**Amphibious screw-drive pipe inspection crawler with tether reel**

**Who needs it**
- Drain contractors and water utilities inspecting large sewers and culverts that cannot be emptied. Silt, mud and open water alternate along one pipe.
- We sell through specialist dealers, who also repair. They need hand tools, standard spares, and drives and camera head that unplug from the hull.

**Access and size**
- Pipes from 500 mm bore upwards.
- Enters by a 600 mm manhole and stands level in a 1,000 mm chamber.
- Crawler 20 kg or less; whole set 70 kg or less.
- Reel within 700 x 650 x 600 mm high without its tablet, rolled by one person.

**Performance**
- Reach 200 m.
- 20 m/min and 120 N of pull on firm silt; slopes to 15 degrees.
- Floats and steers itself in still water.
- Working load of 500 N where the tether meets the crawler.
- Four hours on its own 48 V battery at a mean 180 W.

**Seeing and measuring**
- Zoom view forward that turns a full circle and tilts at least 120 degrees each way.
- Viewpoint rises at least 150 mm for large pipes.
- A view astern for backing out.
- Distance run shown within 1 %.

**Environment and safety**
- Crawler IP68 to IEC 60529 at 10 m depth. Reel works outdoors, with a wet tether dripping into it.
- One button stops reel and crawler together.

**Volume and cost**
- 120 sets a year.
- Works cost EUR 14,000 or less, for a list price near EUR 45,000.

**Shop and suppliers**
- We have sheet-metal work, welding, painting, CNC turning and milling, and electronics assembly. Regular suppliers offer castings, mouldings, forgings, extrusions, 3D printing, tube bending, gears, rubber parts and surface treatment.

## Design

**1. What the pipe and the water ask**

I take a crawler of about 17.6 kg, an estimate. On a dry 15 degree slope it needs 17.6 x 9.81 x sin 15 = 45 N. A neutrally buoyant 7 mm tether weighs 7.7 kg over 200 m. At a friction of 0.5 it adds 56 N on the same slope. About 100 N is therefore the real need, and the 120 N target covers it.

**2. Buoyancy in the screws, a narrow hull between them**

- Each float is 140 mm across and 606 mm long, with flights 176 mm across. The axes are 274 mm apart, so the crawler is 450 mm wide.
- In a 500 mm pipe the screws' axes lie 86 mm below the pipe's centre, and the crawler stands 140 mm clear of the crown.
- This leaves 98 mm between the flights. The hull is 92 mm wide and clears them by 3 mm a side.
- Putting the buoyancy in the hull loses: 17.6 litres at 92 mm wide and 750 mm long is 255 mm deep.
- Floats and hull together displace about 21 litres, which leaves over 3 kg in reserve.

The flights have opposite hands, two starts and a 208 mm lead. At 125 rpm that is 26 m/min without slip.

**3. Screw drives that unplug**

A motor inside the float would put seals and wires into the air chamber. Instead, each drive sits in an 82 mm housing behind the rear leg, with a 150 W brushless motor and 25:1 reducer.

- Each screw gets 8 N m. At an assumed 30 % efficiency the pair pulls 0.3 x 2 x 2π x 8 / 0.208 = 145 N.
- A 25 mm key takes the 11 N m peak. It bears on 21 x 1.5 mm of the hub at a radius of 6 mm: 58 MPa, where 6061-T6 yields at 275. The reducer's 12 mm key has 8 x 1.5 mm and sees 153; its 316 yields at 205.
- Two 6002 bearings at the rear take the thrust. The front bearing floats 2.5 mm each way, because a 606 mm plastic float grows 1.7 mm over 40 K.
- Two lip seals with grease between them guard each end.

**4. Battery ashore, 200 V down the tether**

A 3.6 kg battery aboard would take the crawler to 21.2 kg, over its limit, so it rides in the reel. Two 0.35 mm² cores a pole over 213 m make a 10.7 ohm loop. At 48 V no more than 48² / (4 x 10.7) = 54 W could arrive. At 200 V the crawler's peak of about 3.3 A loses 35 V, and a converter in the hull makes 48 V again.

**5. Raising and turning the view**

A single arm would tip the camera as it rises. Four 204 mm links form a parallelogram that folds onto the deck and lifts the head 204 x sin 60 = 177 mm, still level. A 600 N self-locking strut has at least 27 mm of lever, so 16 N m. The 3.8 kg of lamp housing and head asks 3.8 x 9.81 x 0.204 = 7.6 N m, and carrier, bail and links add less than 2.

- **Pan** runs about the crawler's long axis. A 0.45 N m gearmotor through 24:64 teeth gives 1.2 N m. The head is centred on this axis, so the load is mostly seal friction.
- **Tilt** carries the camera on two trunnions in a fork. A 0.2 N m motor and a 2.5:1 belt give 0.5 N m. Even the whole 2 kg head, 20 mm out of balance, would ask only 0.39 N m.
- A slip ring carries power and pictures through pan. Tilt wires pass a hollow trunnion, guarded by a stop at 137 degrees.

**6. A drum that keeps its pull**

The drum is 344 mm between flanges on a 220 mm core. Six layers of 44 turns hold 213 m. A drum of half the width would need 11 layers, and its top-layer pull would fall from about 139 to 115 N.

- The drum motor's 8.5 N m through 17:45 chain sprockets gives 22 N m; I rate the drum at 20. At 40 rpm even the bottom layer winds 28 m/min, faster than the crawler drives.
- An 18:48 chain turns a reversing screw of 20 mm lead, which lays the tether at 7.5 mm a turn. A separate motor would need its own control to stay in step.
- Counting drum turns is useless for distance, since the winding radius grows by more than a quarter. A 40 mm wheel measures the tether itself.
- Peak pull on the bottom layer is 30 / 0.1135 = 264 N. Adding the crawler's whole weight as a margin for jerks gives 437 N at the tail, inside the 500 N rating.

**7. Keeping 10 m of water out**

The belly's 2.5 mm floor spans 82 mm. At 0.1 MPa, as a clamped strip, it sees 0.1 x 82² / (2 x 2.5²) = 54 MPa, a fifth of 6061-T6's yield.

The floats are more critical, because they can buckle. At the thinnest wall and 2,400 MPa stiffness, a half between its sleeve and its dome holds 0.92 x 2,400 x (2.5/68.75)^2.5 / (222/68.75) = 0.17 MPa. Without the aluminium sleeve's ring at the seam this would be about 0.08, so the sleeve stays. Depth asks 0.1, and creep, warmth and ovality eat into the margin: they must be worked out, and the wall thickened if they use it up.

The shaft seals fall short: plain lip seals are made for some 0.05 MPa, half of what 10 m brings. Screws, pan and tilt need pressure-rated seals before release.

**8. Making 120 sets within the cost**

- **Floats:** injection-moulded PC-ABS, the only pieces that earn moulds. Two equal halves make a float, so each hand needs one mould.
- **Hull, legs, head and lift carrier:** milled 6061-T6; the lift's links and the exit roller's plate are laser-cut from it. A casting would still need its seal faces milled, and 2.5 mm is thin for a sand-cast floor.
- **Hubs, drive necks and drive housings:** turned aluminium; necks and housings close on round O-rings.
- **Screw shafts:** 420 stainless, hardened and ground under the seals. Pins, spindle and trunnions are 316.
- **Reel frame:** laser-cut, folded and painted steel, which needs no special tools. Its 10 mm aluminium base plates carry the castors, and the front one cools the step-up converter.
- **Bought:** motors, strut, slip rings, bearings, seals, chains, level-wind screw, cameras, lamps, connectors, battery, reel strap and tablet.

**9. Cables, assembly and service**

Four bulkhead connectors on the deck serve two drives, strut and head. The lift's cables lie in a bight that opens as the arm rises. Most leads leaving the reel's electrical box run through one conduit.

1. Fit deck, connectors, brackets and stern block to the hull; add boards; close the belly; fit the tail.
2. Build camera, fork, pan drive and lamp housing as one head, and bolt it to its carrier.
3. Pin links and strut; fit cover and bail.
4. Build each drive, float and front bearing into a pontoon; fix it with four leg screws.
5. Build drum, level wind and electrics; close the side panels round them.

A dealer removes a pontoon by one plug, its cable clips and four screws. The head comes off by its plug, its cable ties and four screws under the carrier.

**10. Check against the brief**

| Target | Verdict |
|---|---|
| 500 mm pipe | Met: 450 mm wide |
| 600 mm manhole | Met in size: 450 x 284 mm section, 532 mm diagonal. Missed for a safe lift by the bail, as below |
| 1,000 mm chamber | Met: 839 x 450 mm with tail plug, 952 mm diagonal |
| Crawler 20 kg | 17.6 kg estimated; to be weighed |
| Set 70 kg | 61.7 kg planned with a 15 kg crawler, 64.3 kg with it at 17.6 kg; to be weighed |
| Reel size | Met: 614 x 554 x 538 mm with the castors turned outward |
| Reel rolled by one person | To be tested |
| Reach 200 m | Met: the tether is 213 m, all that the drum has room for. With three turns, 2 m, left on the drum, 213 - 2 - 200 = 11 m remain for the manhole and the way to the reel. A tether of 200 m would fall short by just these lengths |
| 20 m/min, 120 N, 15 degrees | 26 m/min without slip, 145 N; to be tested on silt |
| Floating and steering | To be tested; thrust afloat is only some 3 N |
| 500 N at tail | Load of 437 N worked out, with the margin for jerks; the strength of tail, pivot and plug is not, and must be before they are proof-loaded |
| Four hours | 720 Wh / 180 W = 4.0 h, no reserve: a cold or aged pack misses it. A larger pack is needed; to be tested |
| Full turn, 120 degrees tilt | Met: 360, and 135 each way |
| 150 mm rise | Met: 177 mm |
| View astern | Open: fixed rear camera, but the tail hides the floor straight behind. The camera must sit higher, or the buyer say that this will do |
| Distance within 1 % | To be tested |
| IP68 at 10 m | Missed until the shaft seals change; then to be tested, floats first |
| Reel outdoors | Box cover overhangs and seals on foam; to be tested |
| One stop button | Met: it opens the contactor feeding drum and tether |
| Dealer repair | Met: plugs and standard screws |
| EUR 14,000 | Open: not costed; parts, work and bought units must be added up before release |

Weak spots I must change or prove:

- The reel resists only about 100 N by itself, since only its rear castors have brakes. Harder pulls need chocks or a tie. The drum alone can pull 264 N and drag the reel towards the open manhole, so a 3 m lashing strap, rated for the tail's 500 N, goes loose in the box with every reel. Looped round the rear rail, it ties the reel to the vehicle before each run. The rail runs higher than the tether, so the pull does not tip the reel forward, and its 20 x 1.5 mm tube sees at most 500 x 498 / 4 / 375 = 166 MPa, and 304 yields at some 205.
- Grit can jam in the 3 mm between flights and hull. If a run in gritty silt stalls a screw, the axes must move apart.
- Lifted by its bail while still level, the crawler can load the strut with up to 135 x 204 / 27 = 1,020 N against a holding load of 1,200 N. It must not be jerked. That is too little margin for a hanging load, so a safe lift by the bail is missed. The bail must pivot on the hull instead of the carrier, which takes the strut out of the lift. It must stay ahead of the centre of gravity, so that the crawler hangs on end in the manhole, and reach behind the arm's pivot, or the rising arm would catch it; its clearance to the rising head has to be worked out.
- The pan bearings' centres are 7.2 mm apart, so 100 N sideways at the nose puts about 2.6 kN on each. That is all a 6805 may bear at rest, so a knock can dent the races: the pair must be spread in a longer hub.
- The tether bends over an 18 mm exit roller. At peak pull, hanging plumb, it would put 3.7 N m on a one-sided shoulder screw, some 350 MPa at its M6 thread, and annealed 316 yields at some 205 MPa. The roller therefore runs on a plain 8 mm pin, pressed into the frame and held at its free end by a 4 mm plate. Even without the plate's help the pin would see only 3,730 / 50.3 = 74 MPa. The tether itself is worse off: a 9 mm bend radius is 1.3 of its diameters, and flexing cable commonly asks for at least five. A larger roller must replace this one.

The model that follows still has the bail on the carrier and the shaft seals, battery, pan hub and exit roller that must change, and it leaves out the loose strap. I will not release the set until these changes are drawn, and tail, bail, exit pin, strap and rail are proof-loaded.

design.py (build123d, millimetres) builds the pieces and their assembly, and ends with product, the parts list, where each made piece names the folder of its shop programs. Its other words: bodies: what moves as one, the first standing still; joins: how the copies of a body hold; joints: a tree, each at 0 in the pose drawn; loops: pins that close a linkage; couples: gears, screws, belts and cables; cables: drawn only; order: each copy with the way it comes from, and how far; show: about six seconds of the product at work; yearly: how many are made in a year; spec: the ratings, loads, sizes and flows of such a product; drives: what moves each axis; tools: tool points with their payload; unit: two parts of one bought reducer or screw. Part 1 of 6:

FILE: design.py
"""Amphibious screw-drive pipe inspection crawler with its tether reel and tablet."""

import math
from functools import cache

from build123d import *


# ---------------------------------------------------------------- threads and seals
PITCH = {2: 0.4, 2.5: 0.45, 3: 0.5, 4: 0.7, 5: 0.8, 6: 1, 8: 1.25, 10: 1, 12: 1, 16: 1.5, 20: 1.5, 22: 1, 24: 1, 25: 1.5}  # fine from M10 up
CLEAR = {2: 2.4, 2.5: 2.9, 3: 3.4, 4: 4.5, 5: 5.5, 6: 6.6, 8: 9}
CAP_HEAD = {2: 3.8, 2.5: 4.5, 3: 5.5, 4: 7, 5: 8.5, 6: 10}  # ISO 4762
COUNTERBORE = {2.5: 5, 3: 6, 4: 8, 5: 9.5}
HEX_KEY = {2: 1.5, 2.5: 2, 3: 2.5, 4: 3, 5: 4, 6: 5, 8: 6}
GROOVE = {1: (1.3, 0.75), 1.5: (2.1, 1.15), 2: (2.6, 1.55)}  # width and depth for an O-ring cord
CLINCH = {3: (4.2, 6.3, 1.5), 4: (5.4, 7.9, 2), 5: (6.4, 8.7, 2), 6: (8.7, 11, 4)}  # hole, body and height of a self-clinching nut


def mirrored(*points):
    """Each point, and its image across the first coordinate."""
    return [(s * a, b) for a, b in points for s in (-1, 1)]


def paired(*points):
    """Each point, and its image across the second coordinate."""
    return [(a, s * b) for a, b in points for s in (-1, 1)]


def polar(radius, count, first=0):
    turns = [math.radians(first + 360 * k / count) for k in range(count)]
    return [(radius * math.cos(t), radius * math.sin(t)) for t in turns]


def symmetric(half):
    """A whole outline from the half whose first coordinate is positive."""
    return [*half, *[(-p[0], *p[1:]) for p in reversed(half)]]


# ---------------------------------------------------------------- floats
FLOAT_D, FLIGHT_D, FLIGHT_LEAD, FLIGHT_STARTS, FLOAT_HALF = 140, 176, 208, 2, 303
FLOAT_WALL, FLOAT_DRAFT, DOME_R = 2.5, 0.55, 69.3
FLIGHT_ROOT, FLIGHT_TIP = 5, 3
FLIGHT_FILLET, FLIGHT_FLATTENS = 2.5, 8  # the root's radius, and the height below which a flight flattens into the dome
FLIGHT_FADES, FLIGHT_ENDS = 200, 292
FLIGHT_PHASE = 45  # below level, where the outer flight crosses the seam
FLOAT_END_D = 58
SCREW_Y, SCREW_Z, SEAM_X = 137, FLIGHT_D / 2, 358
SLEEVE_D, SLEEVE_LENGTH, SEAM_SCREW_Z = 134.5, 36, 6
HUB_D, HUB_FLANGE_D, HUB_FLANGE, HUB_SEAT, HUB_LENGTH = 52, 56, 3, 19, 41
GATE_ROOM = 0.8  # the hub seats on the step of its well, and its flange clears the gate's vestige on the nose
HUB_SCREW_Z, HUB_SCREW_R = 8, 35
FLOAT_SCREW_TURNS = (45, 135, 225, 315)

# ---------------------------------------------------------------- screw drives, along z from the leg's inner face
LEG_T, LEG_GAP = 18, 7
FRONT_RING_D, REAR_RING_D, FRONT_BORE, REAR_BORE = 58, 66, 42, 40
SHAFT_D, STUB_D, SEAL_D, BEARING_D, NOSE_D, NOSE_LENGTH = 15, 12, 26, 32, 32, 18  # 6002 and 15 x 26 x 7 seals
SHAFT_SHOULDER, SUPPORT_RING_T = 19, 1.2  # a DIN 988 ring spreads the shoulder's load on the hub
AXIAL_PLAY = 2.5  # each way at the front bearing, for the moulded float's length
HUB_RECESS, FRONT_NOSE = SHAFT_SHOULDER + SUPPORT_RING_T - LEG_GAP, SHAFT_SHOULDER - AXIAL_PLAY
SHAFT_END = LEG_GAP + HUB_LENGTH - 0.5
KEY_W, KEY_LENGTH, FLOAT_KEY_LENGTH = 4, 12, 25  # DIN 6885; the long key puts 58 MPa on the hub at peak torque
DRIVE_D, DRIVE_BORE, DRIVE_SCREW_R = 82, 68, 37.5
NECK_FLANGE, NECK_END, HOUSING_END, CAP_END = 24, 30, 87, 100
DRIVE_BEARING_Z, FRONT_BEARING_Z = 8, -14
REDUCER_D, REDUCER_END, MOTOR_D, MOTOR_END, SCREW_RATIO = 52, 64, 54, 92, 25
DRIVE_GLAND_Z, DRIVE_GLAND_SEAT = 66, 39.5
LEG_SCREWS, REDUCER_SCREWS = polar(26.5, 4, 45), polar(30, 4)
NECK_SCREWS, DRIVE_CAP_SCREWS = polar(DRIVE_SCREW_R, 8, 22.5), polar(DRIVE_SCREW_R, 4)
NOSE_THREAD, NOSE_THREAD_Z, NOSE_TIP = 40, (-30, -21), -48

# ---------------------------------------------------------------- hull, deck and legs; z from the hull's top
HULL_Z, HULL_HALF, HULL_DEPTH, BELLY_DEPTH, DECK_T = 146, 46, 44, 12, 2
BOW_X, BOW_FOOT_X, KEEL_X, STERN_X, BOW_DEPTH = -12, 24, 42, 738, 12
HOLD_X, HOLD_HALF, HULL_ROOF, BELLY_FLOOR = (64, 716), 41, 4, 2.5
LEG_X = (SEAM_X - FLOAT_HALF - LEG_GAP - LEG_T / 2, SEAM_X + FLOAT_HALF + LEG_GAP + LEG_T / 2)
DECK_HALF = HULL_HALF + DECK_T
SKIRT = [(BOW_X - 2, -4), (BOW_X - 2, -13, 4), (12, -13), (20, -43), (82, -43), (117, -23), (615, -23), (650, -43), (704, -43), (STERN_X + 2, -20), (STERN_X + 2, -4)]
SKIRT_SCREWS = [(-2, -9), (22, -9), (100, -16), (290, -15), (454, -15), (582, -15), (706, -15)]
STERN_BOLTS = [(729, -10)]
DECK_SCREWS = paired((50, 37))
CLIP_SCREWS, LANYARD_SCREW = paired((446, 33), (668, 33)), (660, -33)
RIB_X = (100, 195, 290, 372, 446, 518, 582)
BELLY_SCREWS = paired(*[(x, 43) for x in RIB_X], (56, 22), (654, 39), (700, 39), (725, 18))
BRACKET_Z, BRACKET_SCREW_Z, BRACKET_SCREW_X, BRACKET_REACH, BRACKET_FOOT = (-42, -16), -29, 14, 29, 6
DOWEL_D, DOWEL_LENGTH, DOWEL_Z = 4, 16, -20.5  # ISO 2338
LEG_TOP, LEG_SCREW_Y, LEG_SEAT = -7, (8, 21), 3.5
PENETRATORS, PENETRATOR_TURNS, PENETRATOR_STUD = paired((384, 29), (466, 25)), (-25, 25, 180, 180), 9
BOSS_H = 7
DRIVER_BOARD, DRIVER_HOLES = (76, 60), mirrored((33, 25), (33, -25))
CONTROL_BOARD, CONTROL_HOLES = (96, 60), mirrored((43, 25), (43, -25))
SERVO_BOARD, SERVO_HOLES = (64, 28), mirrored((28, 0))
BOARD_T = 1.6
DRIVER_PLUGS = {"supply": (-32, 8), "motor": (32, 0), "hall": (-2, -25), "bus": (-33, -8), "brake": (-20, -25)}
CONTROL_PLUGS = {"supply": (-42, 8), "head": (42, 10), "strut": (42, -8), "bus": (-42, -10), "modem": (-27, -25), "panel": (-8, -25), "lamps": (12, -25), "coil": (26, -25)}
SERVO_PLUGS = {"out": (-23, 9.8), "in": (-10.5, 9.8), "lamps": (0.5, 9.8), "motor": (12, 10.5), "home": (23, 10.5)}  # all open toward the free edge
DRIVER_X, CONTROL_X, CONVERTER_X, MODEM_X = (114, 202), 304, 412, 506
MODULE, MODULE_HOLES = (58, 37), [(-24, -14), (24, 14)]  # quarter brick
CABLE_WAY_X = 596
BOW_POCKET_X, BOW_POCKET_DEPTH, DRAIN_X = 18, 30, 21.5

# ---------------------------------------------------------------- tail
TAIL_X, TAIL_SWING, TAIL_PLATE, TAIL_LUG_R = 756, -40, 8, 11
TAIL_SCREWS = paired((729, 9))
TAIL_BODY_X, TAIL_HALF, TAIL_Z, TEST_PORT_X, TAIL_BOSS = (14, 52), 17, (-17, 25), 44, (22, 10, 3)

# ---------------------------------------------------------------- lift; x and z from the lower rear pivot
LIFT_X, LIFT_Z, LINK_LENGTH, PIVOT_STEP, LIFT_RANGE = 492, 159, 204, 24, 60
PIN_D, PIN_HALF, BUSH_D, LINK_R = 8, 32, 10, 8
LOWER_LINK_Y, CHEEK_Y, UPPER_LINK_Y = (11, 16), (17, 23), (24, 30)
LINK_OVERHANG, COVER_SCREW_X = 15, 10
COVER_HALF, COVER_WALL, COVER_Z, COVER_NOSE = 35, 2.5, (-9, 12), 18
HINGE_PLATE_X, HINGE_PLATE, HINGE_SCREWS = -16, (58, 34), [(-23, -11), (-23, 11), (23, 0)]
STERN_BLOCK_X, STERN_HALF, STERN_TOP, TOE_X = (44, 164), 35, 40, -12
STERN_BOLT_SPOTS = paired((58, 25), (150, 25))
TOE_SCREWS, TOE_LUG, TOE_LUG_T = paired((26, 39.5)), 12, 8
SOCKET, SOCKET_SEAT, SOCKET_NOTCH = (54, 25), 28, 22
PORT_X, PORT_Z, PORT_LENGTH, PORT_H, PORT_SCREW_X = 78, 2, 58, 24, 23
VALVE, VALVE_FLANGE, CAP_H = (140, -12), 2, 9
REAR_CAMERA_Z, REAR_LAMPS, REAR_GLAND = 24, mirrored((13.5, 2)), (0, -3)
STRUT_D, STRUT_CASE, STRUT_ROD_D = 20, 140, 10
CARRIER_X = LIFT_X - LINK_LENGTH
BAIL_PIVOT, BAIL_POST_X, BAIL_POST_Y = (-85, 13), (-99, -78), (40.5, 50.5)
BAIL_D, BAIL_LEG, BAIL_TILT, BAIL_EYE, BAIL_EYE_T, BAIL_THREAD = 6, 250, 6.5, 32, 9.4, 12
BAIL_SHOULDER = 10  # leaves 0.6 beside the eye for its wave washer
BAIL_HALF = BAIL_POST_Y[1] + BAIL_SHOULDER - BAIL_EYE_T / 2

# ---------------------------------------------------------------- lamp housing; from the pan axis at its front face
LAMP_X, PAN_Z = 160, 212
LAMP_OUTLINE = symmetric([(50, -52, 12), (50, 38, 6), (22, 71, 8)])
LAMP_ROOM = symmetric([(35, -36, 6), (35, 38, 6), (17.5, 59, 6)])
BEZEL_T, LAMP_PLATE_END, LAMP_BODY_END, LID_END, HOOD_END = 6, 23, 68, 74, 126
HOOD = symmetric([(30, 26, 3), (30, 61.5, 3), (22, 71, 8)])
OVAL_LAMP, ROUND_LAMP, LAMP_WINDOW, LAMP_POCKET, LAMP_DEPTH = ((21, 52), (34, 37)), (36, -38), 15, 20, 8
LAMP_WIRES, LAMP_PLAY, LAMP_RING_X = mirrored((28, 37), (31, -32.5)), 0.2, 5.5
BEZEL_SCREWS = mirrored((12, 66.5), (45, 28), (16, -45))
BEZEL_TOP_SCREW = (0, 37)
LID_SCREWS, LID_RIB_X, RELIEF_Z, RELIEF_DEPTH = mirrored((38, 53.5), (44, -30)), 55, -21, 3
FOOT_SCREWS = paired((42, 24), (58, 24))
WEB_X, PURGE_X = (39, 42), 48
PAN_COLLAR_D, PAN_HUB_D, PAN_HUB_SCREWS = 62, 46, polar(26.5, 4, 45)
PAN_TEETH, PINION_TEETH, PAN_MODULE, PAN_GEAR_X = 64, 24, 1, (25, 30)
PINION_HUB_D, PINION_HUB_X, PINION_SET_X = 14, 16.5, 19.5  # the hub stands out of the open housing, where a key reaches its screw
PAN_MOTOR_Z = PAN_MODULE * (PAN_TEETH + PINION_TEETH) / 2
PAN_MOTOR_SCREWS, SLIP_RING_SCREWS = mirrored((8.5, PAN_MOTOR_Z)), mirrored((9.5, 0))
LAMP_BOARD, LID_GLAND = (50, -21), (-13, -22)
HOME_R, HOME_MAGNET, HOME_SWITCH = 14.5, (4, 3), (10, 3.6, 2.5)  # the switch senses the magnet through the web

# ---------------------------------------------------------------- camera head; from the tilt axis
TILT_X = 42
FORK_X, FORK_HALF, FORK_TOP, FORK_CROWN, FORK_FLAT, FORK_GAP, FORK_THROAT = (-46, 111), 46, 35, 33, 17, 25, 51
FORK_OUTLINE = symmetric([(FORK_CROWN, -FORK_TOP), (FORK_HALF, -FORK_FLAT, 8), (FORK_HALF, FORK_FLAT, 8), (FORK_CROWN, FORK_TOP)])
COVER_SEAM_Y, COVER_FRONT_X, COVER_SCREW_SEAT, COVER_ROOM = 35, -30, 37, (-18, 103, 17.5, 43)
FORK_COVER_SCREWS = paired((-22, 26), (41, 26), (104, 26))
FORK_ROOM_X, FORK_ROOM_HALF, FORK_WEB_Y = (57, 90), 17, (-33, -30)
LAMP_WAY, LAMP_WAY_Y = (-14.5, 9), 31
FIN_X, FIN_W, FIN_RECESS_D = (-43, -39, -35), 1.6, 8
MAIN_LAMP_Y, MAIN_LAMP, HEAD_BEZEL_T, HEAD_BEZEL_SCREWS = 35, (12, 38), 8, [(31, -24.5), (31, 24.5)]
SPINDLE_FLANGE_D, SPINDLE_SCREWS = 56, mirrored((9, 21.5), (9, -21.5))
HEAD_VALVE_X, HEAD_BOARD = 82, (68, 2.5)
TILT_STOP_X, TILT_LUG_R, TILT_LUG_HALF = 13.5, 14, 33  # the lug meets a screw's head at 137 degrees each way, where the tilt is homed
TILT_MOTOR_X, TILT_TEETH, TILT_PINION_TEETH, BELT_Y = 66.6, 40, 16, (-41.5, -37.5)  # centres for a 190 mm GT2 belt
TILT_MOTOR_SCREWS = paired((TILT_MOTOR_X, 5.5))
BALL_R, BALL_HALF, BALL_EDGE, BALL_FRONT, BALL_SEAMS = 48, 24, 10, -42, (-22, 18)
BALL_ROOM, BALL_SCREWS, BALL_SET_Y, BALL_STEP_Y = (31, 46), mirrored((10, 30.5), (10, -30.5)), 21.2, 18.8
CROWN_RECESS_D, CROWN_SEAT = 6.5, 45
WINDOW, LASER_Z, ZOOM_SCREWS = (28, 26), 18.5, [(0, -16), (0, 16)]

# ---------------------------------------------------------------- reel; x from its front, y from its right panel
REEL_PLACE, REEL_TURN = (-25, 213), 32
REEL_L, REEL_W, BASE_Z, PANEL_TOP, CONSOLE_TOP, BASE_T = 564, 466, 140, 528, 538, 10
PANEL_T, PANEL_LIP, BROW_Z, BROW_X = 2.5, 25, 443, 87
PANEL_TAIL = [(558, 478), (471, 426), (471, 273), (REEL_L, 222)]
HAND_SLOT, SIGHT_HOLE = ((277, 430), 176, 52), ((61, 430), 52, 32)
BASE_X = ((-3, 107), (446, REEL_L))
BASE_SCREW_X, BASE_SCREW_Y = ((48, 98), (456, 505)), 15
CASTOR_X, CASTOR_Y, CASTOR_D, CASTOR_TRAIL, CASTOR_HOLES = (48, 505), 36, 100, 30, mirrored((30, 23), (30, -23))
CASTOR_SWING = 20
TRAY_X, TRAY_SKIRT_Z, TRAY_SCREWS, TOP_T = (91, 528), 459, [(104, 470), (420, 470)], 1.5
CONSOLE_X, CONSOLE_HALF, CONSOLE_FOOT, SWITCH_Z, SWITCH_STEP = (70, 500), 120, 488, 508, 64
STRIP_LENGTH, STRIP_SCREWS = 52, (14, 44)
RAIL_D, RAIL_Z, RAIL_X, RAIL_BEND, RAIL_TAB_T = 20, 491, (2, 596), 40, 6
RAIL_TAB, RAIL_PAD_X = (545, 514), 76
DRUM = (278, 300)
DRUM_FLANGE_D, DRUM_FLANGE_T, DRUM_Y, CORE_D, CORE_T, PACK_D = 336, 3, (52, 396), 220, 2, 300
DRUM_SHAFT_D, DRUM_SHAFT_Y, CRANK_SQUARE, DRUM_BOLT_Z, DRUM_KEY_Y = 20, (-38, 480), 12, 45, (387, 434)
FLANGE_WINDOWS, WINDOW_R, FLANGE_WINDOW = 6, 131, (76, 32)
TIE_D = 12
DRUM_TIES, DRUM_HUB_SCREWS = polar(CORE_D / 2 - CORE_T - TIE_D / 2 - 0.2, 4, 45), polar(27, 4, 45)
CHAIN_PITCH, CHAIN_WIDTH, CHAIN_PLATE, TOOTH_W = 6.35, 7.9, 6, 2.8  # ISO 04C
DRUM_TEETH, MOTOR_TEETH, MOTOR_CHAIN_Y = 45, 17, 421
WIND_TEETH, TAKE_OFF_TEETH, TAKE_OFF_HUB, WIND_CHAIN_Y = 48, 18, 28.5, 436  # lays the tether at 7.5 a turn
WIND_X, WIND_Z, ROD_Z, ROD_D, WIND_D, WIND_LEAD, WIND_TRAVEL, WIND_GROOVE, SUPPORT_T = 55, 302, 374, 16, 20, 20, 330, 4, 12
SUPPORT_SCREWS = [(0, 90), (-17, 16), (17, 16)]
CARRIAGE_Y, CARRIAGE_T, CARRIAGE_HALF, CARRIAGE_TOP = 290, 12, 27, 97
PAWL_BLOCK, PAWL_GUARD_T, PAWL_GUARD_X, PAWL_GUARD_SCREWS = (36, 32), 1.5, (-44, 16), mirrored((8, 18))
NUT_SCREWS, SLIDE_SCREWS, COUNTER_SCREWS = mirrored((13, 13), (13, -13)), polar(19, 4, 45), [(-13, 6), (-2, 6)]
TETHER_D, TETHER_Y, TETHER_Z, ROLLER_D, ROLLER_L, WHEEL_D, WHEEL_X = 7, 18, 114, 10, 19.6, 40, 24
GUIDE_X, GUIDE_D, GUIDE_Z, GUIDE_PIN, GUIDE_BUSH = -43, 12, (91, 131), 45, (7, 8)
EXIT_X, EXIT_D = -27, 18  # the tether leaves over this roller at any angle down to plumb
EXIT_PIN_D, EXIT_PLATE_T = 8, 4  # the plate holds the free end of the roller's pin
CARRIAGE_ENDS = [sum(DRUM_Y) / 2 - TETHER_Y + s * WIND_TRAVEL / 2 for s in (-1, 1)]  # the tether's travel is centred on the drum
WIND_Y = [y + CARRIAGE_T + PAWL_BLOCK[1] / 2 for y in CARRIAGE_ENDS]  # where the groove turns the pawl back
PINCH_SPAN, TETHER_SET = 28, 1  # the wheel bends the tether between two rollers, which presses it on with about 40 N
ENCODER_SCREWS = polar(15, 3, 90)
BOX_X, BOX_Y, BOX_H, BOX_T = (10, 107), (33, 260), 90, 1.5
BOX_EAVES, BOX_LIP, FOAM_W, FOAM_T, FOAM_GAP = 4.5, 12, 6, 3, 2  # the cover overhangs the tray, whose walls press a third into its foam
BOX_SCREW_Y, BOX_FLOOR_SCREWS = (86, 115), [(22, 44), (93, 44), (22, 249), (93, 249)]
BOX_GLAND, LOOM_GLAND, BOX_EARTH = (30, 24), (64, 26), (40, 41)
BOX_MID, BOX_BOARD_Y, STEP_UP_Y, BOX_MODULE_Y, BOX_MODULE_Z, MODULE_T = 56, (86, 175), 233, (220, 160, 100), 52, 10.5
ANTENNA, ANTENNA_D, ANTENNA_H = (135, 444), 28, 30
DRUM_MOTOR, DRUM_MOTOR_D, DRUM_MOTOR_Y, DRUM_MOTOR_SCREWS = (505, 184), 62, 406, polar(24, 4, 45)
MOTOR_FOOT_SCREWS, CHAIN_ADJUST = mirrored((38, -20)), 2
GUARD_T, GUARD_DEPTH, GUARD_HALF, GUARD_SPACER, GUARD_SCREWS = 1, (27, 16), (60, 26), 32, [(85, 0), (205, 0)]  # along the drive chain from the drum
BATTERY_X, BATTERY_Y, BATTERY_H = (458, 556), (42, 232), 76
HUB_COVER_D, HUB_COVER_H, HUB_COVER_SEAT, HUB_COVER_SCREWS = 130, 40, 35, polar(59.5, 4, 45)
TABLET, TABLET_PLACE, TABLET_LEAN = (240, 150, 6.2), (150, 190), 17
TABLET_TURN = 8

# ---------------------------------------------------------------- features
CUT = Mode.SUBTRACT
WAYS = {"+x": (0, 90, 0), "-x": (0, -90, 0), "+y": (-90, 0, 0), "-y": (90, 0, 0), "+z": (0, 0, 0), "-z": (180, 0, 0)}
UP, DOWN = (Align.CENTER, Align.CENTER, Align.MIN), (Align.CENTER, Align.CENTER, Align.MAX)


def point(axis, level, a, b):
    return {"x": (level, a, b), "y": (a, level, b), "z": (a, b, level)}[axis]


def spot(way, level, a=0, b=0):
    """A place on the face at that level, with its z pointing out of the face."""
    return Pos(point(way[1], level, a, b)) * Rot(*WAYS[way])


def spots(way, level, points):
    return [spot(way, level, a, b) for a, b in points]


def raised(places, by):
    return [p * Pos(0, 0, by) for p in places]


def behind(places, t):
    """The same places on the far face of a sheet t thick."""
    return [p * Rot(180, 0, 0) for p in raised(places, -t)]


def outline(corners):
    """A sketch through corners (a, b); a third number rounds the corner, or chamfers it if negative."""
    points, edges, ends = [Vector(*c[:2]) for c in corners], [], []
    for k, (p, c) in enumerate(zip(points, corners)):
        size, back, on = c[2] if len(c) > 2 else 0, (points[k - 1] - p).normalized(), (points[(k + 1) % len(points)] - p).normalized()
        half = math.radians(back.get_angle(on)) / 2
        step = size / math.tan(half) if size > 0 else -size
        ends.append((p + back * step, p + on * step))
        if size > 0:
            edges.append(Edge.make_three_point_arc(ends[-1][0], p + (back + on).normalized() * (size / math.sin(half) - size), ends[-1][1]))
        elif size:
            edges.append(Edge.make_line(*ends[-1]))
    edges += [Edge.make_line(ends[k - 1][1], ends[k][0]) for k in range(len(ends))]
    face = Face(Wire(edges))
    return Sketch([face if face.normal_at().Z > 0 else -face])


def rect(a0, a1, b0, b1, r=0):
    return outline([(a0, b0, r), (a1, b0, r), (a1, b1, r), (a0, b1, r)])


def centred(w, h, r=0, at=(0, 0)):
    return rect(at[0] - w / 2, at[0] + w / 2, at[1] - h / 2, at[1] + h / 2, r)


def circles(d, points=((0, 0),)):
    return Sketch([Face(Wire.make_circle(d / 2, Plane(origin=(a, b, 0)))) for a, b in points])


def slot(a, b, width):
    with BuildSketch(mode=Mode.PRIVATE) as s:
        SlotCenterPoint(((a[0] + b[0]) / 2, (a[1] + b[1]) / 2), b, width)
    return s.sketch


def hexagon(flats):
    return outline(polar(flats / math.sqrt(3), 6))


def grown(sketch, by):
    face = Face(sketch.faces()[0].outer_wire().offset_2d(by))
    return Sketch([face if face.normal_at().Z > 0 else -face])


def plane(axis, level):
    return {"x": Plane.YZ.offset(level), "y": Plane.XZ.offset(-level), "z": Plane.XY.offset(level)}[axis]


def prism(axis, start, end, sketch, mode=Mode.ADD):
    """Extrudes a sketch along an axis; its coordinates are the other two, in the order x, y, z."""
    return extrude(plane(axis, start) * sketch, abs(end - start), dir=point(axis, end - start, 0, 0), mode=mode)


def turned(corners, mode=Mode.ADD):
    """Revolves an outline (radius, z) about z."""
    return revolve(Plane.XZ * outline(corners), Axis.Z, mode=mode)


def holes(places, wall):
    """Cuts a round hole at each place; its wall (radius, z) runs from the bottom to the mouth."""
    tool = Solid.revolve((Plane.XZ * outline([(0, wall[0][1]), *wall, (0, wall[-1][1])])).faces()[0], 360, Axis.Z)
    with Locations(*places):
        add(tool, mode=CUT)


def drilled(places, d, depth, lead_in=0.0):
    mouth = [(d / 2, -lead_in), (d / 2 + lead_in, 0)] if lead_in else [(d / 2, 0)]
    holes(places, [(d / 2, -depth), *mouth])


def tapped(places, m, depth):
    """A blind thread, drilled three pitches deeper."""
    core = (m - PITCH[m]) / 2
    holes(places, [(core, -depth - 3 * PITCH[m]), (core, -depth), (m / 2, -depth), (m / 2, 0)])


def countersunk(places, m, depth):
    drilled(places, CLEAR[m], depth, 1.12 * m - CLEAR[m] / 2)


def counterbored(places, m, depth, room):
    """A clearance hole below the places, and room for the head above them."""
    holes(places, [(CLEAR[m] / 2, -depth), (CLEAR[m] / 2, 0), (COUNTERBORE[m] / 2, 0), (COUNTERBORE[m] / 2, room)])


def seal_groove(way, level, path, cord):
    width, depth = GROOVE[cord]
    prism(way[1], level, level - depth * (1 if way[0] == "+" else -1), grown(path, width / 2) - grown(path, -width / 2), CUT)


def ring_groove(r, z, cord):
    """Corners of an O-ring groove in a spigot of radius r, for an outline that runs toward +z."""
    width, depth = GROOVE[cord]
    return [(r, z - width / 2), (r - depth, z - width / 2), (r - depth, z + width / 2), (r, z + width / 2)]


def keyseat(z, length, d=STUB_D, width=KEY_W, depth=2.5):
    prism("x", d / 2 - depth, d / 2, slot((0, z - (length - width) / 2), (0, z + (length - width) / 2), width), CUT)


def tangent(start, radius, hand):
    """Where a line from start touches a circle about the origin."""
    turn = math.atan2(start[1], start[0]) + hand * math.acos(radius / math.hypot(*start))
    return radius * math.cos(turn), radius * math.sin(turn)


def flange(start, end, inward, t, leg, angle=90, corners=None):
    """A lip bent from the sheet's edge start-end (on its outer face) toward inward, with an inner radius of t.
    The sheet lies to the left of the edge, seen from inward; leg is the outer height of a square lip; corners (along, height) shape it."""
    along = (Vector(end) - Vector(start)).normalized()
    length, out = (Vector(end) - Vector(start)).length, along.cross(Vector(inward))
    section, turn = Plane(start, x_dir=out, z_dir=-along), math.radians(angle)
    arc = lambda r, a: (r * math.sin(a), 2 * t - r * math.cos(a))
    with BuildSketch(mode=Mode.PRIVATE) as bend:
        with BuildLine():
            ThreePointArc(arc(2 * t, 0), arc(2 * t, turn / 2), arc(2 * t, turn))
            Line(arc(2 * t, turn), arc(t, turn))
            ThreePointArc(arc(t, turn), arc(t, turn / 2), arc(t, 0))
            Line(arc(t, 0), arc(2 * t, 0))
        make_face()
    extrude(section * bend.sketch, length, dir=along)
    rise = out * math.cos(turn) + Vector(inward) * math.sin(turn)
    root = section.from_local_coords(arc(2 * t, turn)) - rise * 2 * t
    face = Plane(root, x_dir=along, z_dir=along.cross(rise))
    extrude(face * outline([(0, 2 * t), (length, 2 * t), *(corners or [(length, leg, 2), (0, leg, 2)])]), t, dir=face.z_dir * -1)


# ---------------------------------------------------------------- floats and their drives
DOME_Z = FLOAT_HALF - math.sqrt(DOME_R**2 - FLOAT_END_D**2 / 4)
SEAT_Z, WELL_Z, WELL_D, NOSE_WALL = FLOAT_HALF - HUB_SEAT, FLOAT_HALF - HUB_LENGTH - 9.5, 29, 3.2
NOSE_FILLET = NOSE_WALL / 2  # inside corners; the outside of each is one wall more


def float_radius(z):
    return FLOAT_D / 2 + (DOME_R - FLOAT_D / 2) * z / DOME_Z if z < DOME_Z else math.sqrt(DOME_R**2 - (z - DOME_Z) ** 2)


def flight_section(z):
    fade = min(max((z - FLIGHT_FADES) / (FLIGHT_ENDS - FLIGHT_FADES), 0), 1)
    height = (FLIGHT_D / 2 - float_radius(min(z, DOME_Z))) * (1 - fade) ** 1.4 - fade
    squash = min(max(height / FLIGHT_FLATTENS, 0.15), 1)
    toe, blend = min(height - FLIGHT_FLATTENS * squash, 0) - 0.3, FLIGHT_FILLET * squash
    nose, root, foot = FLIGHT_TIP / 2, FLIGHT_ROOT / 2, FLIGHT_ROOT / 2 + FLIGHT_FILLET
    over = lambda along, up: (float_radius(z + along) + up, z + along)
    with BuildSketch(mode=Mode.PRIVATE) as s:
        with BuildLine():
            Polyline(over(foot, toe), over(foot, toe - 1), over(-foot, toe - 1), over(-foot, toe))
            for side in (-1, 1):  # each flank blends into the float
                ThreePointArc(over(side * foot, toe), over(side * (root + 0.3 * FLIGHT_FILLET), toe + 0.3 * blend), over(side * root, toe + blend))
                Line(over(side * root, toe + blend), over(side * nose, height - nose * squash))
            ThreePointArc(over(-nose, height - nose * squash), over(0, height), over(nose, height - nose * squash))
        make_face()
    return Rot(0, 0, 360 * z / FLIGHT_LEAD) * (Plane.XZ * s.sketch)


def radial(radius, z):
    return [Rot(0, 0, turn) * spot("+x", radius, 0, z) for turn in FLOAT_SCREW_TURNS]


@cache
def air_chamber():
    mouth, boss, well = FLOAT_D / 2 - FLOAT_WALL, HUB_D / 2 + NOSE_WALL, WELL_D / 2 + NOSE_WALL
    waist, crown, eye = mouth - DOME_Z * math.tan(math.radians(FLOAT_DRAFT)), (boss + 0.8, FLOAT_HALF - 4.5), FLOAT_HALF - HUB_SCREW_Z
    step, root, floor = (boss, SEAT_Z - NOSE_WALL), (well + 0.4, SEAT_Z - NOSE_WALL), (well, WELL_Z - NOSE_WALL)
    with BuildPart() as p:
        with BuildSketch(Plane.XZ):
            with BuildLine():
                Polyline(crown, step, root, floor, (0, floor[1]), (0, 0), (mouth, 0), (waist, DOME_Z))
                RadiusArc((waist, DOME_Z), crown, -DOME_R + 1)
            make_face()
            for corner, radius in ((crown, NOSE_FILLET), (step, NOSE_FILLET + NOSE_WALL), (root, NOSE_FILLET), (floor, NOSE_FILLET + NOSE_WALL)):
                fillet(vertices().sort_by_distance(corner)[0], radius)
        revolve(axis=Axis.Z)
        rib = Plane.YZ.offset(boss - 1) * outline(symmetric([(6.4, eye - 6.6, 6), (7, FLOAT_HALF)]))
        for turn in FLOAT_SCREW_TURNS:  # ribs round the hub screws
            extrude(Rot(0, 0, turn) * rib, 35, dir=Vector(1, 0).rotate(Axis.Z, turn), mode=CUT)
        ribs = p.faces().filter_by(lambda f: f.center().Z > SEAT_Z and f.geom_type in (GeomType.PLANE, GeomType.CYLINDER))
        fillet(ribs.edges().filter_by(GeomType.LINE, reverse=True), NOSE_FILLET / 2)
    return p.part


@cache
def hub_well():
    seat = HUB_D / 2 + 0.1
    with BuildPart() as p:
        turned([(0, WELL_Z), (WELL_D / 2, WELL_Z, NOSE_FILLET), (WELL_D / 2 + 0.4, SEAT_Z, NOSE_FILLET + NOSE_WALL), (seat, SEAT_Z, NOSE_FILLET), (seat + 0.2, FLOAT_HALF), (0, FLOAT_HALF)])
    return p.part


@cache
def make_left_float_half():
    sections = [flight_section(-13 + (FLIGHT_ENDS + 13) * k / 48) for k in range(49)]
    chamber, well = air_chamber(), hub_well()
    with BuildPart() as p:
        with BuildSketch(Plane.XZ):
            with BuildLine():
                Polyline((FLOAT_END_D / 2, FLOAT_HALF), (0, FLOAT_HALF), (0, -20), (float_radius(-20), -20), (DOME_R, DOME_Z))
                RadiusArc((DOME_R, DOME_Z), (FLOAT_END_D / 2, FLOAT_HALF), -DOME_R)
            make_face()
        revolve(axis=Axis.Z)
        for start in range(FLIGHT_STARTS):  # each flight, in four stretches
            for k in range(0, 48, 12):
                loft([Rot(0, 0, 360 * start / FLIGHT_STARTS) * s for s in sections[k:k + 13]])
        prism("z", -30, 0, centred(200, 200), CUT)
        add([chamber, well], mode=CUT)
        counterbored(radial(HUB_SCREW_R, FLOAT_HALF - HUB_SCREW_Z), 4, 12, 20)
        countersunk(radial(FLOAT_D / 2, SEAM_SCREW_Z), 3, 8)
    return p.part


def make_right_float_half():
    with BuildPart() as p:
        add(mirror(make_left_float_half(), Plane.XZ, mode=Mode.PRIVATE))
    return p.part


SLEEVE = [(SLEEVE_D / 2 - 2, -SLEEVE_LENGTH / 2), (SLEEVE_D / 2, -SLEEVE_LENGTH / 2, -1), (SLEEVE_D / 2, SLEEVE_LENGTH / 2, -1), (SLEEVE_D / 2 - 2, SLEEVE_LENGTH / 2),
          (SLEEVE_D / 2 - 2, 10.5), (SLEEVE_D / 2 - 7, 8.5), (SLEEVE_D / 2 - 7, -8.5), (SLEEVE_D / 2 - 2, -10.5)]
SLEEVE_SPOTS, SLEEVE_THREAD = radial(SLEEVE_D / 2, SEAM_SCREW_Z) + radial(SLEEVE_D / 2, -SEAM_SCREW_Z), 4


def make_float_sleeve():
    with BuildPart() as p:
        turned(SLEEVE)
        tapped(SLEEVE_SPOTS, 3, SLEEVE_THREAD)  # blind, so that the air chamber stays shut
    return p.part


FLOAT_HUB = [(NOSE_D / 2 + 1, -HUB_FLANGE, -0.5), (HUB_FLANGE_D / 2, -HUB_FLANGE, -0.5), (HUB_FLANGE_D / 2, -GATE_ROOM), (HUB_D / 2, -GATE_ROOM), (HUB_D / 2, HUB_SEAT, -NOSE_FILLET), (13, HUB_SEAT),
             (13, HUB_LENGTH, -0.5), (STUB_D / 2, HUB_LENGTH), (STUB_D / 2, HUB_RECESS, -0.4), (NOSE_D / 2 + 1, HUB_RECESS)]
HUB_KEYWAY = STUB_D / 2 + 1.8


def make_float_hub():
    with BuildPart() as p:
        turned(FLOAT_HUB)
        prism("z", HUB_RECESS, HUB_LENGTH, rect(0, HUB_KEYWAY, -KEY_W / 2, KEY_W / 2), CUT)
        drilled(radial(HUB_D / 2, HUB_SCREW_Z), 4, 10)
    return p.part


def clip_groove(z):
    """For a DIN 471 circlip that lies from z to z + 1.1 on the 15 mm seat."""
    return [(SHAFT_D / 2, z), (7.15, z), (7.15, z + 1.1), (SHAFT_D / 2, z + 1.1)]


SHAFT_FIT = 0.02
FLOAT_KEY_Z, REDUCER_KEY_Z = -SHAFT_SHOULDER - 2 - FLOAT_KEY_LENGTH / 2, NECK_END + 6
DRIVE_KEYS = ((FLOAT_KEY_Z, FLOAT_KEY_LENGTH), (REDUCER_KEY_Z, KEY_LENGTH))
DRIVE_SHAFT = [(0, -SHAFT_END), ((STUB_D - SHAFT_FIT) / 2, -SHAFT_END, -0.5), ((STUB_D - SHAFT_FIT) / 2, -SHAFT_SHOULDER), (SHAFT_D / 2, -SHAFT_SHOULDER, -0.6), *clip_groove(DRIVE_BEARING_Z - 1.1),
               (SHAFT_D / 2, DRIVE_BEARING_Z + 18), (9, DRIVE_BEARING_Z + 18), (9, NECK_END - 2), ((STUB_D - SHAFT_FIT) / 2, NECK_END - 2), ((STUB_D - SHAFT_FIT) / 2, NECK_END + 13, -0.5), (0, NECK_END + 13)]
STUB_SHAFT = [(0, FRONT_BEARING_Z - 2), (9, FRONT_BEARING_Z - 2, -0.4), (9, FRONT_BEARING_Z), (SHAFT_D / 2, FRONT_BEARING_Z), *clip_groove(FRONT_BEARING_Z + 9),
              (SHAFT_D / 2, SHAFT_SHOULDER, -0.6), ((STUB_D - SHAFT_FIT) / 2, SHAFT_SHOULDER), ((STUB_D - SHAFT_FIT) / 2, SHAFT_END, -0.5), (0, SHAFT_END)]


def make_drive_shaft():
    with BuildPart() as p:
        turned(DRIVE_SHAFT)
        tapped([spot("-z", -SHAFT_END)], 5, 10)
        for z, length in DRIVE_KEYS:
            keyseat(z, length)
    return p.part


def make_stub_shaft():
    with BuildPart() as p:
        turned(STUB_SHAFT)
        tapped([spot("+z", SHAFT_END)], 5, 10)
    return p.part


SPIGOT_R, NECK_SINK = DRIVE_BORE / 2 - 0.03, 2.6
DRIVE_NECK = [(SEAL_D / 2, -NOSE_LENGTH, -0.5), (NOSE_D / 2, -NOSE_LENGTH, -0.5), (NOSE_D / 2, 0), (REAR_BORE / 2 - 0.02, 0, -0.8), (REAR_BORE / 2 - 0.02, LEG_T), (DRIVE_D / 2, LEG_T, -0.5), (DRIVE_D / 2, NECK_FLANGE),
              (SPIGOT_R, NECK_FLANGE), *ring_groove(SPIGOT_R, NECK_FLANGE + 2.5, 1.5), (SPIGOT_R, NECK_END, -0.8), (BEARING_D / 2, NECK_END, -0.5), (BEARING_D / 2, DRIVE_BEARING_Z), (12, DRIVE_BEARING_Z), (12, -4), (SEAL_D / 2, -4)]


def make_drive_neck():
    with BuildPart() as p:
        turned(DRIVE_NECK)
        tapped(spots("-z", LEG_T, LEG_SCREWS), 4, 8.2)
        tapped(spots("+z", NECK_END, REDUCER_SCREWS), 3, 6)
        counterbored(spots("-z", LEG_T + NECK_SINK, NECK_SCREWS), 2.5, NECK_FLANGE - LEG_T - NECK_SINK, NECK_SINK)
    return p.part


DRIVE_HOUSING = [(DRIVE_BORE / 2, NECK_FLANGE, -0.8), (DRIVE_D / 2, NECK_FLANGE, -0.4), (DRIVE_D / 2, HOUSING_END, -0.4), (DRIVE_BORE / 2, HOUSING_END, -0.8),
                 (DRIVE_BORE / 2, 56), (38, 56), (38, 37), (DRIVE_BORE / 2, 37)]  # relieved between screws and gland


def make_drive_housing():
    with BuildPart() as p:
        turned(DRIVE_HOUSING)
        tapped(spots("-z", NECK_FLANGE, NECK_SCREWS), 2.5, 8)
        tapped(spots("+z", HOUSING_END, DRIVE_CAP_SCREWS), 3, 7)
        drilled([spot("-x", -DRIVE_D / 2, 0, DRIVE_GLAND_Z)], 16, DRIVE_D / 2 - DRIVE_GLAND_SEAT)
        drilled([spot("-x", -DRIVE_GLAND_SEAT, 0, DRIVE_GLAND_Z)], 10, 8)
    return p.part


DRIVE_CAP = [(30, HOUSING_END - 6), (SPIGOT_R, HOUSING_END - 6, -0.8), *ring_groove(SPIGOT_R, HOUSING_END - 2.5, 1.5), (SPIGOT_R, HOUSING_END), (DRIVE_D / 2, HOUSING_END, -0.4), (DRIVE_D / 2, CAP_END, -2),
             (0, CAP_END), (0, CAP_END - 4), (30, CAP_END - 4)]
CAP_SCREW_Z = HOUSING_END + 6


def make_drive_cap():
    with BuildPart() as p:
        turned(DRIVE_CAP)
        for x, y in DRIVE_CAP_SCREWS:
            prism("z", CAP_SCREW_Z, CAP_END, slot((x, y), (1.3 * x, 1.3 * y), 7), CUT)
        drilled(spots("+z", CAP_SCREW_Z, DRIVE_CAP_SCREWS), CLEAR[3], 6)
    return p.part


CARTRIDGE_FLANGE, CARTRIDGE_STOP = LEG_GAP - HUB_FLANGE - AXIAL_PLAY, FRONT_BEARING_Z + 9 + AXIAL_PLAY
CARTRIDGE = [(BEARING_D / 2, NOSE_THREAD_Z[0], -0.5), (NOSE_THREAD / 2, NOSE_THREAD_Z[0], -1.2), (NOSE_THREAD / 2, NOSE_THREAD_Z[1]), (18.8, NOSE_THREAD_Z[1]), (18.8, 0.5 - LEG_T), (FRONT_BORE / 2 - 0.02, 0.5 - LEG_T, -0.6), (FRONT_BORE / 2 - 0.02, 0),
             (24, 0), (24, CARTRIDGE_FLANGE), (NOSE_D / 2, CARTRIDGE_FLANGE), (NOSE_D / 2, FRONT_NOSE, -0.5), (SEAL_D / 2, FRONT_NOSE, -0.5), (SEAL_D / 2, FRONT_NOSE - 14), (12, FRONT_NOSE - 14), (12, CARTRIDGE_STOP), (BEARING_D / 2, CARTRIDGE_STOP)]


def make_bearing_cartridge():
    with BuildPart() as p:
        turned(CARTRIDGE)
    return p.part


NOSE_FLOOR = NOSE_THREAD_Z[0] - 5
NOSE_CORE, NOSE_MOUTH = NOSE_THREAD / 2 - 0.8, NOSE_THREAD / 2 + 0.05  # the plain mouth closes on an O-ring in the cartridge's thread relief
NOSE_CAP = [(NOSE_MOUTH, -LEG_T, -0.5), (FRONT_RING_D / 2, -LEG_T), (FRONT_RING_D / 2, NOSE_TIP, 23), (0, NOSE_TIP), (0, NOSE_FLOOR), (NOSE_CORE, NOSE_FLOOR), (NOSE_CORE, NOSE_FLOOR + 0.5),
            (NOSE_THREAD / 2 + 0.2, NOSE_FLOOR + 0.5), (NOSE_THREAD / 2 + 0.2, NOSE_FLOOR + 4.5), (NOSE_THREAD / 2, NOSE_FLOOR + 4.5), (NOSE_THREAD / 2, NOSE_THREAD_Z[1]), (NOSE_MOUTH, NOSE_THREAD_Z[1])]


def make_nose_cap():
    with BuildPart() as p:
        turned(NOSE_CAP)
    return p.part


LEG_ROOT = DECK_HALF - SCREW_Y
LEG_RISE = HULL_Z - SCREW_Z
LEG_SCREW_SPOTS = spots("+z", LEG_RISE + LEG_TOP - LEG_SEAT, [(0, LEG_ROOT + y) for y in LEG_SCREW_Y])


def leg(ring_d, bore):
    """Its knee seats on the top and the end of the bracket's lug, which square the bore to the hull."""
    knee, low, high, top = LEG_ROOT + BRACKET_REACH, LEG_RISE + BRACKET_Z[0], LEG_RISE + BRACKET_Z[1], LEG_RISE + LEG_TOP
    over, under = tangent((knee + 4, top), ring_d / 2, -1), tangent((knee, low), ring_d / 2, 1)
    web = [(knee + 5, top - 7, 3.5), (-ring_d / 2 + 10, ring_d / 2 + 1.5, 3.5), (-ring_d / 2 - 3, 2, 3.5), (knee + 5, low + 3, 3.5)]
    with BuildPart() as p:
        with BuildSketch(plane("x", -LEG_T / 2)):
            add(outline([(LEG_ROOT + 0.2, high), (knee, high, 3.2), (knee, low), under, over, (knee + 4, top, 12), (LEG_ROOT + 0.2, top)]))
            Circle(ring_d / 2)
        extrude(amount=LEG_T, dir=(1, 0, 0))
        for side, way in ((-1, "-x"), (1, "+x")):
            prism("x", side * LEG_T / 2, side * (LEG_T / 2 - 4), outline(web), CUT)
            drilled([spot(way, side * LEG_T / 2)], bore, LEG_T, 0.5)
        prism("z", top - LEG_SEAT, top, rect(-6, 6, LEG_ROOT - 9, knee + 14, 3.5), CUT)
        drilled(LEG_SCREW_SPOTS, CLEAR[5], 8)
    return p.part


def make_front_leg():
    return leg(FRONT_RING_D, FRONT_BORE)


def make_rear_leg():
    with BuildPart() as p:
        add(leg(REAR_RING_D, REAR_BORE))
        drilled(spots("+x", LEG_T / 2, LEG_SCREWS), CLEAR[4], LEG_T)
    return p.part


BRACKET_SPOTS = spots("+y", BRACKET_FOOT, mirrored((BRACKET_SCREW_X, BRACKET_SCREW_Z)))
DOWEL_SLIP, DOWEL_PRESS = DOWEL_D + 0.02, DOWEL_D - 0.02  # reamed in the bracket and in the hull


def make_leg_bracket():
    half, lug = BRACKET_SCREW_X + 6, LEG_T / 2 - 1
    with BuildPart() as p:
        prism("z", *BRACKET_Z, outline(symmetric([(half, 0), (half, BRACKET_FOOT), (lug, BRACKET_FOOT), (lug, BRACKET_REACH)])))
        prism("x", -half, half, outline([(BRACKET_REACH - 3, BRACKET_Z[1]), (BRACKET_REACH, BRACKET_Z[1]), (BRACKET_REACH, BRACKET_Z[1] - 3)]), CUT)
        drilled(BRACKET_SPOTS, CLEAR[5], BRACKET_FOOT)
        drilled(spots("+y", BRACKET_FOOT, mirrored((BRACKET_SCREW_X, DOWEL_Z))), DOWEL_SLIP, BRACKET_FOOT)
        tapped(spots("+z", BRACKET_Z[1], [(0, y) for y in LEG_SCREW_Y]), 5, 12)
    return p.part

# ---------------------------------------------------------------- hull and deck
@cache
def hold_outline():
    a, b, waist = LEG_X[1] - 28, HOLD_X[1], HOLD_HALF - 12
    sizes = [(x, 18, 15) if x == CLIP_SCREWS[0][0] else (x, 12, 5.5) for x in RIB_X]
    ribs = [c for x, foot, reach in sizes for c in ((x - foot, HOLD_HALF, 8), (x, HOLD_HALF - reach, 6), (x + foot, HOLD_HALF, 8))]
    half = [(HOLD_X[0], HOLD_HALF, 8), *ribs, (a - 16, HOLD_HALF, 8), (a, waist, 8), (b, waist, 8)]
    return outline([*half, *[(x, -y, r) for x, y, r in reversed(half)]])


def hull_seal_path():
    return grown(hold_outline(), 2.2)


def flanks(points, half=HULL_HALF):
    return spots("-y", -half, points) + spots("+y", half, points)


BOARD_SCREWS = [(x + a, b) for x in DRIVER_X for a, b in DRIVER_HOLES] + [(CONTROL_X + a, b) for a, b in CONTROL_HOLES]
MODULE_SCREWS = [(x + a, -b) for x in (CONVERTER_X, MODEM_X) for a, b in MODULE_HOLES]
BRACKET_SCREWS = [(x + s * BRACKET_SCREW_X, BRACKET_SCREW_Z) for x in LEG_X for s in (-1, 1)]
DOWELS, DOWEL_SEAT = [(x, DOWEL_Z) for x, _ in BRACKET_SCREWS], DOWEL_LENGTH - BRACKET_FOOT - DECK_T
STERN_SCREWS = [(LIFT_X + x, y) for x, y in STERN_BOLT_SPOTS]
DECK_FIXINGS = [*CLIP_SCREWS, LANYARD_SCREW, *[(LIFT_X + x, y) for x, y in TOE_SCREWS]]
BOSS_Z, KEEL_Z = -HULL_ROOF - BOSS_H, -HULL_DEPTH - BELLY_DEPTH
HULL_SIDE = [(BOW_X, 0), (BOW_X, -BOW_DEPTH), (BOW_FOOT_X, -HULL_DEPTH), (STERN_X, -HULL_DEPTH), (STERN_X, 0)]
BELLY_SIDE = [(BOW_FOOT_X, -HULL_DEPTH), (BOW_FOOT_X, -HULL_DEPTH - 1), (KEEL_X, KEEL_Z), (STERN_X, KEEL_Z), (STERN_X, -HULL_DEPTH)]


def make_hull():
    with BuildPart() as p:
        prism("y", -HULL_HALF, HULL_HALF, outline(HULL_SIDE))
        chamfer(p.edges().filter_by(Axis.X).group_by(Axis.Z)[-1], 1.5)
        prism("z", -HULL_DEPTH, -HULL_ROOF, hold_outline(), CUT)
        prism("z", BOSS_Z, -HULL_ROOF, circles(8, BOARD_SCREWS))  # bosses for the boards
        for x in (CONVERTER_X, MODEM_X):  # ribs that carry and cool the modules
            prism("z", BOSS_Z, -HULL_ROOF, slot(*[(x + a, -b) for a, b in MODULE_HOLES], 12))
        prism("z", -BOW_POCKET_DEPTH, 0, rect(BOW_POCKET_X, HOLD_X[0] - 5, -30, 30, 8), CUT)  # wet lightening pocket and its drain
        drilled([spot("+z", -BOW_POCKET_DEPTH, DRAIN_X)], 4.5, HULL_DEPTH - BOW_POCKET_DEPTH)
        tapped(spots("-z", BOSS_Z, BOARD_SCREWS + MODULE_SCREWS), 3, 6.5)
        tapped(spots("-z", -HULL_DEPTH, BELLY_SCREWS), 3, 9)
        tapped(flanks(SKIRT_SCREWS), 3, 5)
        tapped(flanks(STERN_BOLTS), 5, 9)
        tapped(flanks(BRACKET_SCREWS), 5, 9)
        drilled(flanks(DOWELS), DOWEL_PRESS, DOWEL_SEAT + 1, 0.4)
        tapped(spots("+z", 0, DECK_SCREWS + TAIL_SCREWS), 4, 8)
        tapped(spots("+z", 0, DECK_FIXINGS), 3, 7)
        drilled(spots("+z", 0, PENETRATORS), 10.1, HULL_ROOF)  # plain: each elbow is aimed, then drawn onto its O-ring by a nut
        drilled(spots("+z", 0, STERN_SCREWS), CLEAR[4], HULL_ROOF)
        prism("z", -HULL_ROOF, 0, centred(44, 26, 8, (CABLE_WAY_X, 0)), CUT)
    return p.part


def make_belly_pan():
    top, keel = -HULL_DEPTH, KEEL_Z
    with BuildPart() as p:
        prism("y", -HULL_HALF, HULL_HALF, outline(BELLY_SIDE))
        prism("z", keel + BELLY_FLOOR, top, hold_outline(), CUT)
        seal_groove("+z", top, hull_seal_path(), 2)
        drilled(spots("+z", top, BELLY_SCREWS), CLEAR[3], BELLY_DEPTH)
    return p.part


def make_deck():
    x0, x1, edge = SKIRT[0][0], SKIRT[-1][0], DECK_HALF - 2 * DECK_T
    with BuildPart() as p:
        prism("z", 0, DECK_T, rect(x0, x1, -edge, edge))
        flange((x1, -edge, DECK_T), (x0, -edge, DECK_T), (0, 0, -1), DECK_T, 0, corners=[(x1 - c[0], DECK_T - c[1], *c[2:]) for c in SKIRT[1:-1]])
        flange((x0, edge, DECK_T), (x1, edge, DECK_T), (0, 0, -1), DECK_T, 0, corners=[(c[0] - x0, DECK_T - c[1], *c[2:]) for c in SKIRT[-2:0:-1]])
        prism("z", 0, DECK_T, rect(LIFT_X + TOE_X - 1, LIFT_X + STERN_BLOCK_X[1] + 1, -STERN_HALF - 1, STERN_HALF + 1, 2), CUT)
        drilled(spots("+z", DECK_T, PENETRATORS), 18, DECK_T)
        drilled(spots("+z", DECK_T, DECK_SCREWS + TAIL_SCREWS), CLEAR[4], DECK_T)
        drilled(spots("+z", DECK_T, DECK_FIXINGS) + flanks(SKIRT_SCREWS, DECK_HALF), CLEAR[3], DECK_T)
        drilled(flanks(DOWELS, DECK_HALF), DOWEL_D + 1, DECK_T)
        drilled(flanks(BRACKET_SCREWS + STERN_BOLTS, DECK_HALF), CLEAR[5], DECK_T)
    return p.part


def board(size, mounts, d):
    with BuildPart() as p:
        prism("z", 0, BOARD_T, centred(*size, 2))
        drilled(spots("+z", BOARD_T, mounts), d, BOARD_T)
    return p.part


def make_driver_board():
    return board(DRIVER_BOARD, DRIVER_HOLES, 3.2)


def make_control_board():
    return board(CONTROL_BOARD, CONTROL_HOLES, 3.2)


def make_servo_board():
    return board(SERVO_BOARD, SERVO_HOLES, 2.7)


# ---------------------------------------------------------------- tail; from its pivot, on the deck
def make_tail_bracket():
    back = TAIL_SCREWS[0][0] - TAIL_X
    with BuildPart() as p:
        with BuildSketch():
            add(outline([(back - 7, -15, 4), (back + 9, -15, 4), (0, -TAIL_LUG_R), (0, TAIL_LUG_R), (back + 9, 15, 4), (back - 7, 15, 4)]))
            Circle(TAIL_LUG_R)
        extrude(amount=TAIL_PLATE)
        drilled([spot("+z", TAIL_PLATE)], 8, TAIL_PLATE, 0.4)
        drilled(spots("+z", TAIL_PLATE, [(x - TAIL_X, y) for x, y in TAIL_SCREWS]), CLEAR[4], TAIL_PLATE)
    return p.part


TAIL_AXIS_Z, TAIL_LUG_TOP = sum(TAIL_Z) / 2, 15.8
TAIL_GLAND, TEST_PORT, PLUG_SEAT = spot("+y", TAIL_HALF, 28, TAIL_AXIS_Z), spot("-y", -TAIL_HALF - TAIL_BOSS[2], TEST_PORT_X, TAIL_AXIS_Z), spot("+x", TAIL_BODY_X[1], 0, TAIL_AXIS_Z)


def make_tail_body():
    length, width, height = TAIL_BOSS
    with BuildPart() as p:
        prism("x", *TAIL_BODY_X, outline(symmetric([(TAIL_HALF, TAIL_Z[0], -8), (TAIL_HALF, TAIL_Z[1], -8)])))
        prism("y", -TAIL_HALF, -TAIL_HALF - height, centred(length, width, 2, (TAIL_BODY_X[1] - length / 2, TAIL_AXIS_Z)))  # boss round the test port
        for z in ((-12, -0.2), (TAIL_PLATE + 0.7, TAIL_LUG_TOP)):
            prism("z", *z, slot((0, 0), (TAIL_BODY_X[0], 0), 2 * TAIL_LUG_R))
        drilled([spot("+z", TAIL_LUG_TOP)], 8, TAIL_LUG_TOP)
        drilled([spot("+z", 0)], 6, 12)
        tapped([PLUG_SEAT], 20, 10)
        drilled([PLUG_SEAT], 18.5, 32)
        drilled([TAIL_GLAND], 10, TAIL_HALF - 6)
        drilled([TEST_PORT], 4, TAIL_HALF + height - 8)
    return p.part


# ---------------------------------------------------------------- stern block and lift
FOOT_Z, DECK_Z = HULL_Z - LIFT_Z, HULL_Z + DECK_T - LIFT_Z
PORT_SPOTS = spots("-y", -STERN_HALF, [(PORT_X + s * PORT_SCREW_X, PORT_Z) for s in (-1, 1)])
VALVE_SPOT, SOCKET_SPOT, TOE_SPOTS = spot("+z", STERN_TOP, *VALVE), spot("+z", SOCKET_SEAT, *SOCKET), spots("+z", DECK_Z + TOE_LUG_T, TOE_SCREWS)
REAR_LAMP_SPOTS = spots("+x", STERN_BLOCK_X[1], REAR_LAMPS)
PIVOTS = [(0, 0), (PIVOT_STEP, PIVOT_STEP)]


def stern_seal_path():
    return rect(STERN_BLOCK_X[0] + 4, STERN_BLOCK_X[1] - 4, -STERN_HALF + 4, STERN_HALF - 4, 6)


def port_seal_path():
    return centred(32, 17, 8, (PORT_X, PORT_Z))


def pivot_cheeks(front, foot, rear, ledge):
    """The two ears that hold a pair of lift pins."""
    ear = [(front, foot), (front, 7, 3), (PIVOT_STEP - LINK_R - 2, 7, 3.2), (PIVOT_STEP - LINK_R, PIVOT_STEP + LINK_R, 7.5), (PIVOT_STEP + LINK_R, PIVOT_STEP + LINK_R, 7.5), *rear]
    for side in (-1, 1):
        prism("y", side * CHEEK_Y[0], side * CHEEK_Y[1], outline(ear))
        prism("y", side * CHEEK_Y[1], side * UPPER_LINK_Y[1], outline([(front, foot), (front, 7, 3), (9, 7), *ledge]))
    drilled(flanks(PIVOTS[:1], UPPER_LINK_Y[1]), PIN_D, UPPER_LINK_Y[1], 0.4)
    drilled(flanks(PIVOTS[1:], CHEEK_Y[1]), PIN_D, CHEEK_Y[1], 0.4)
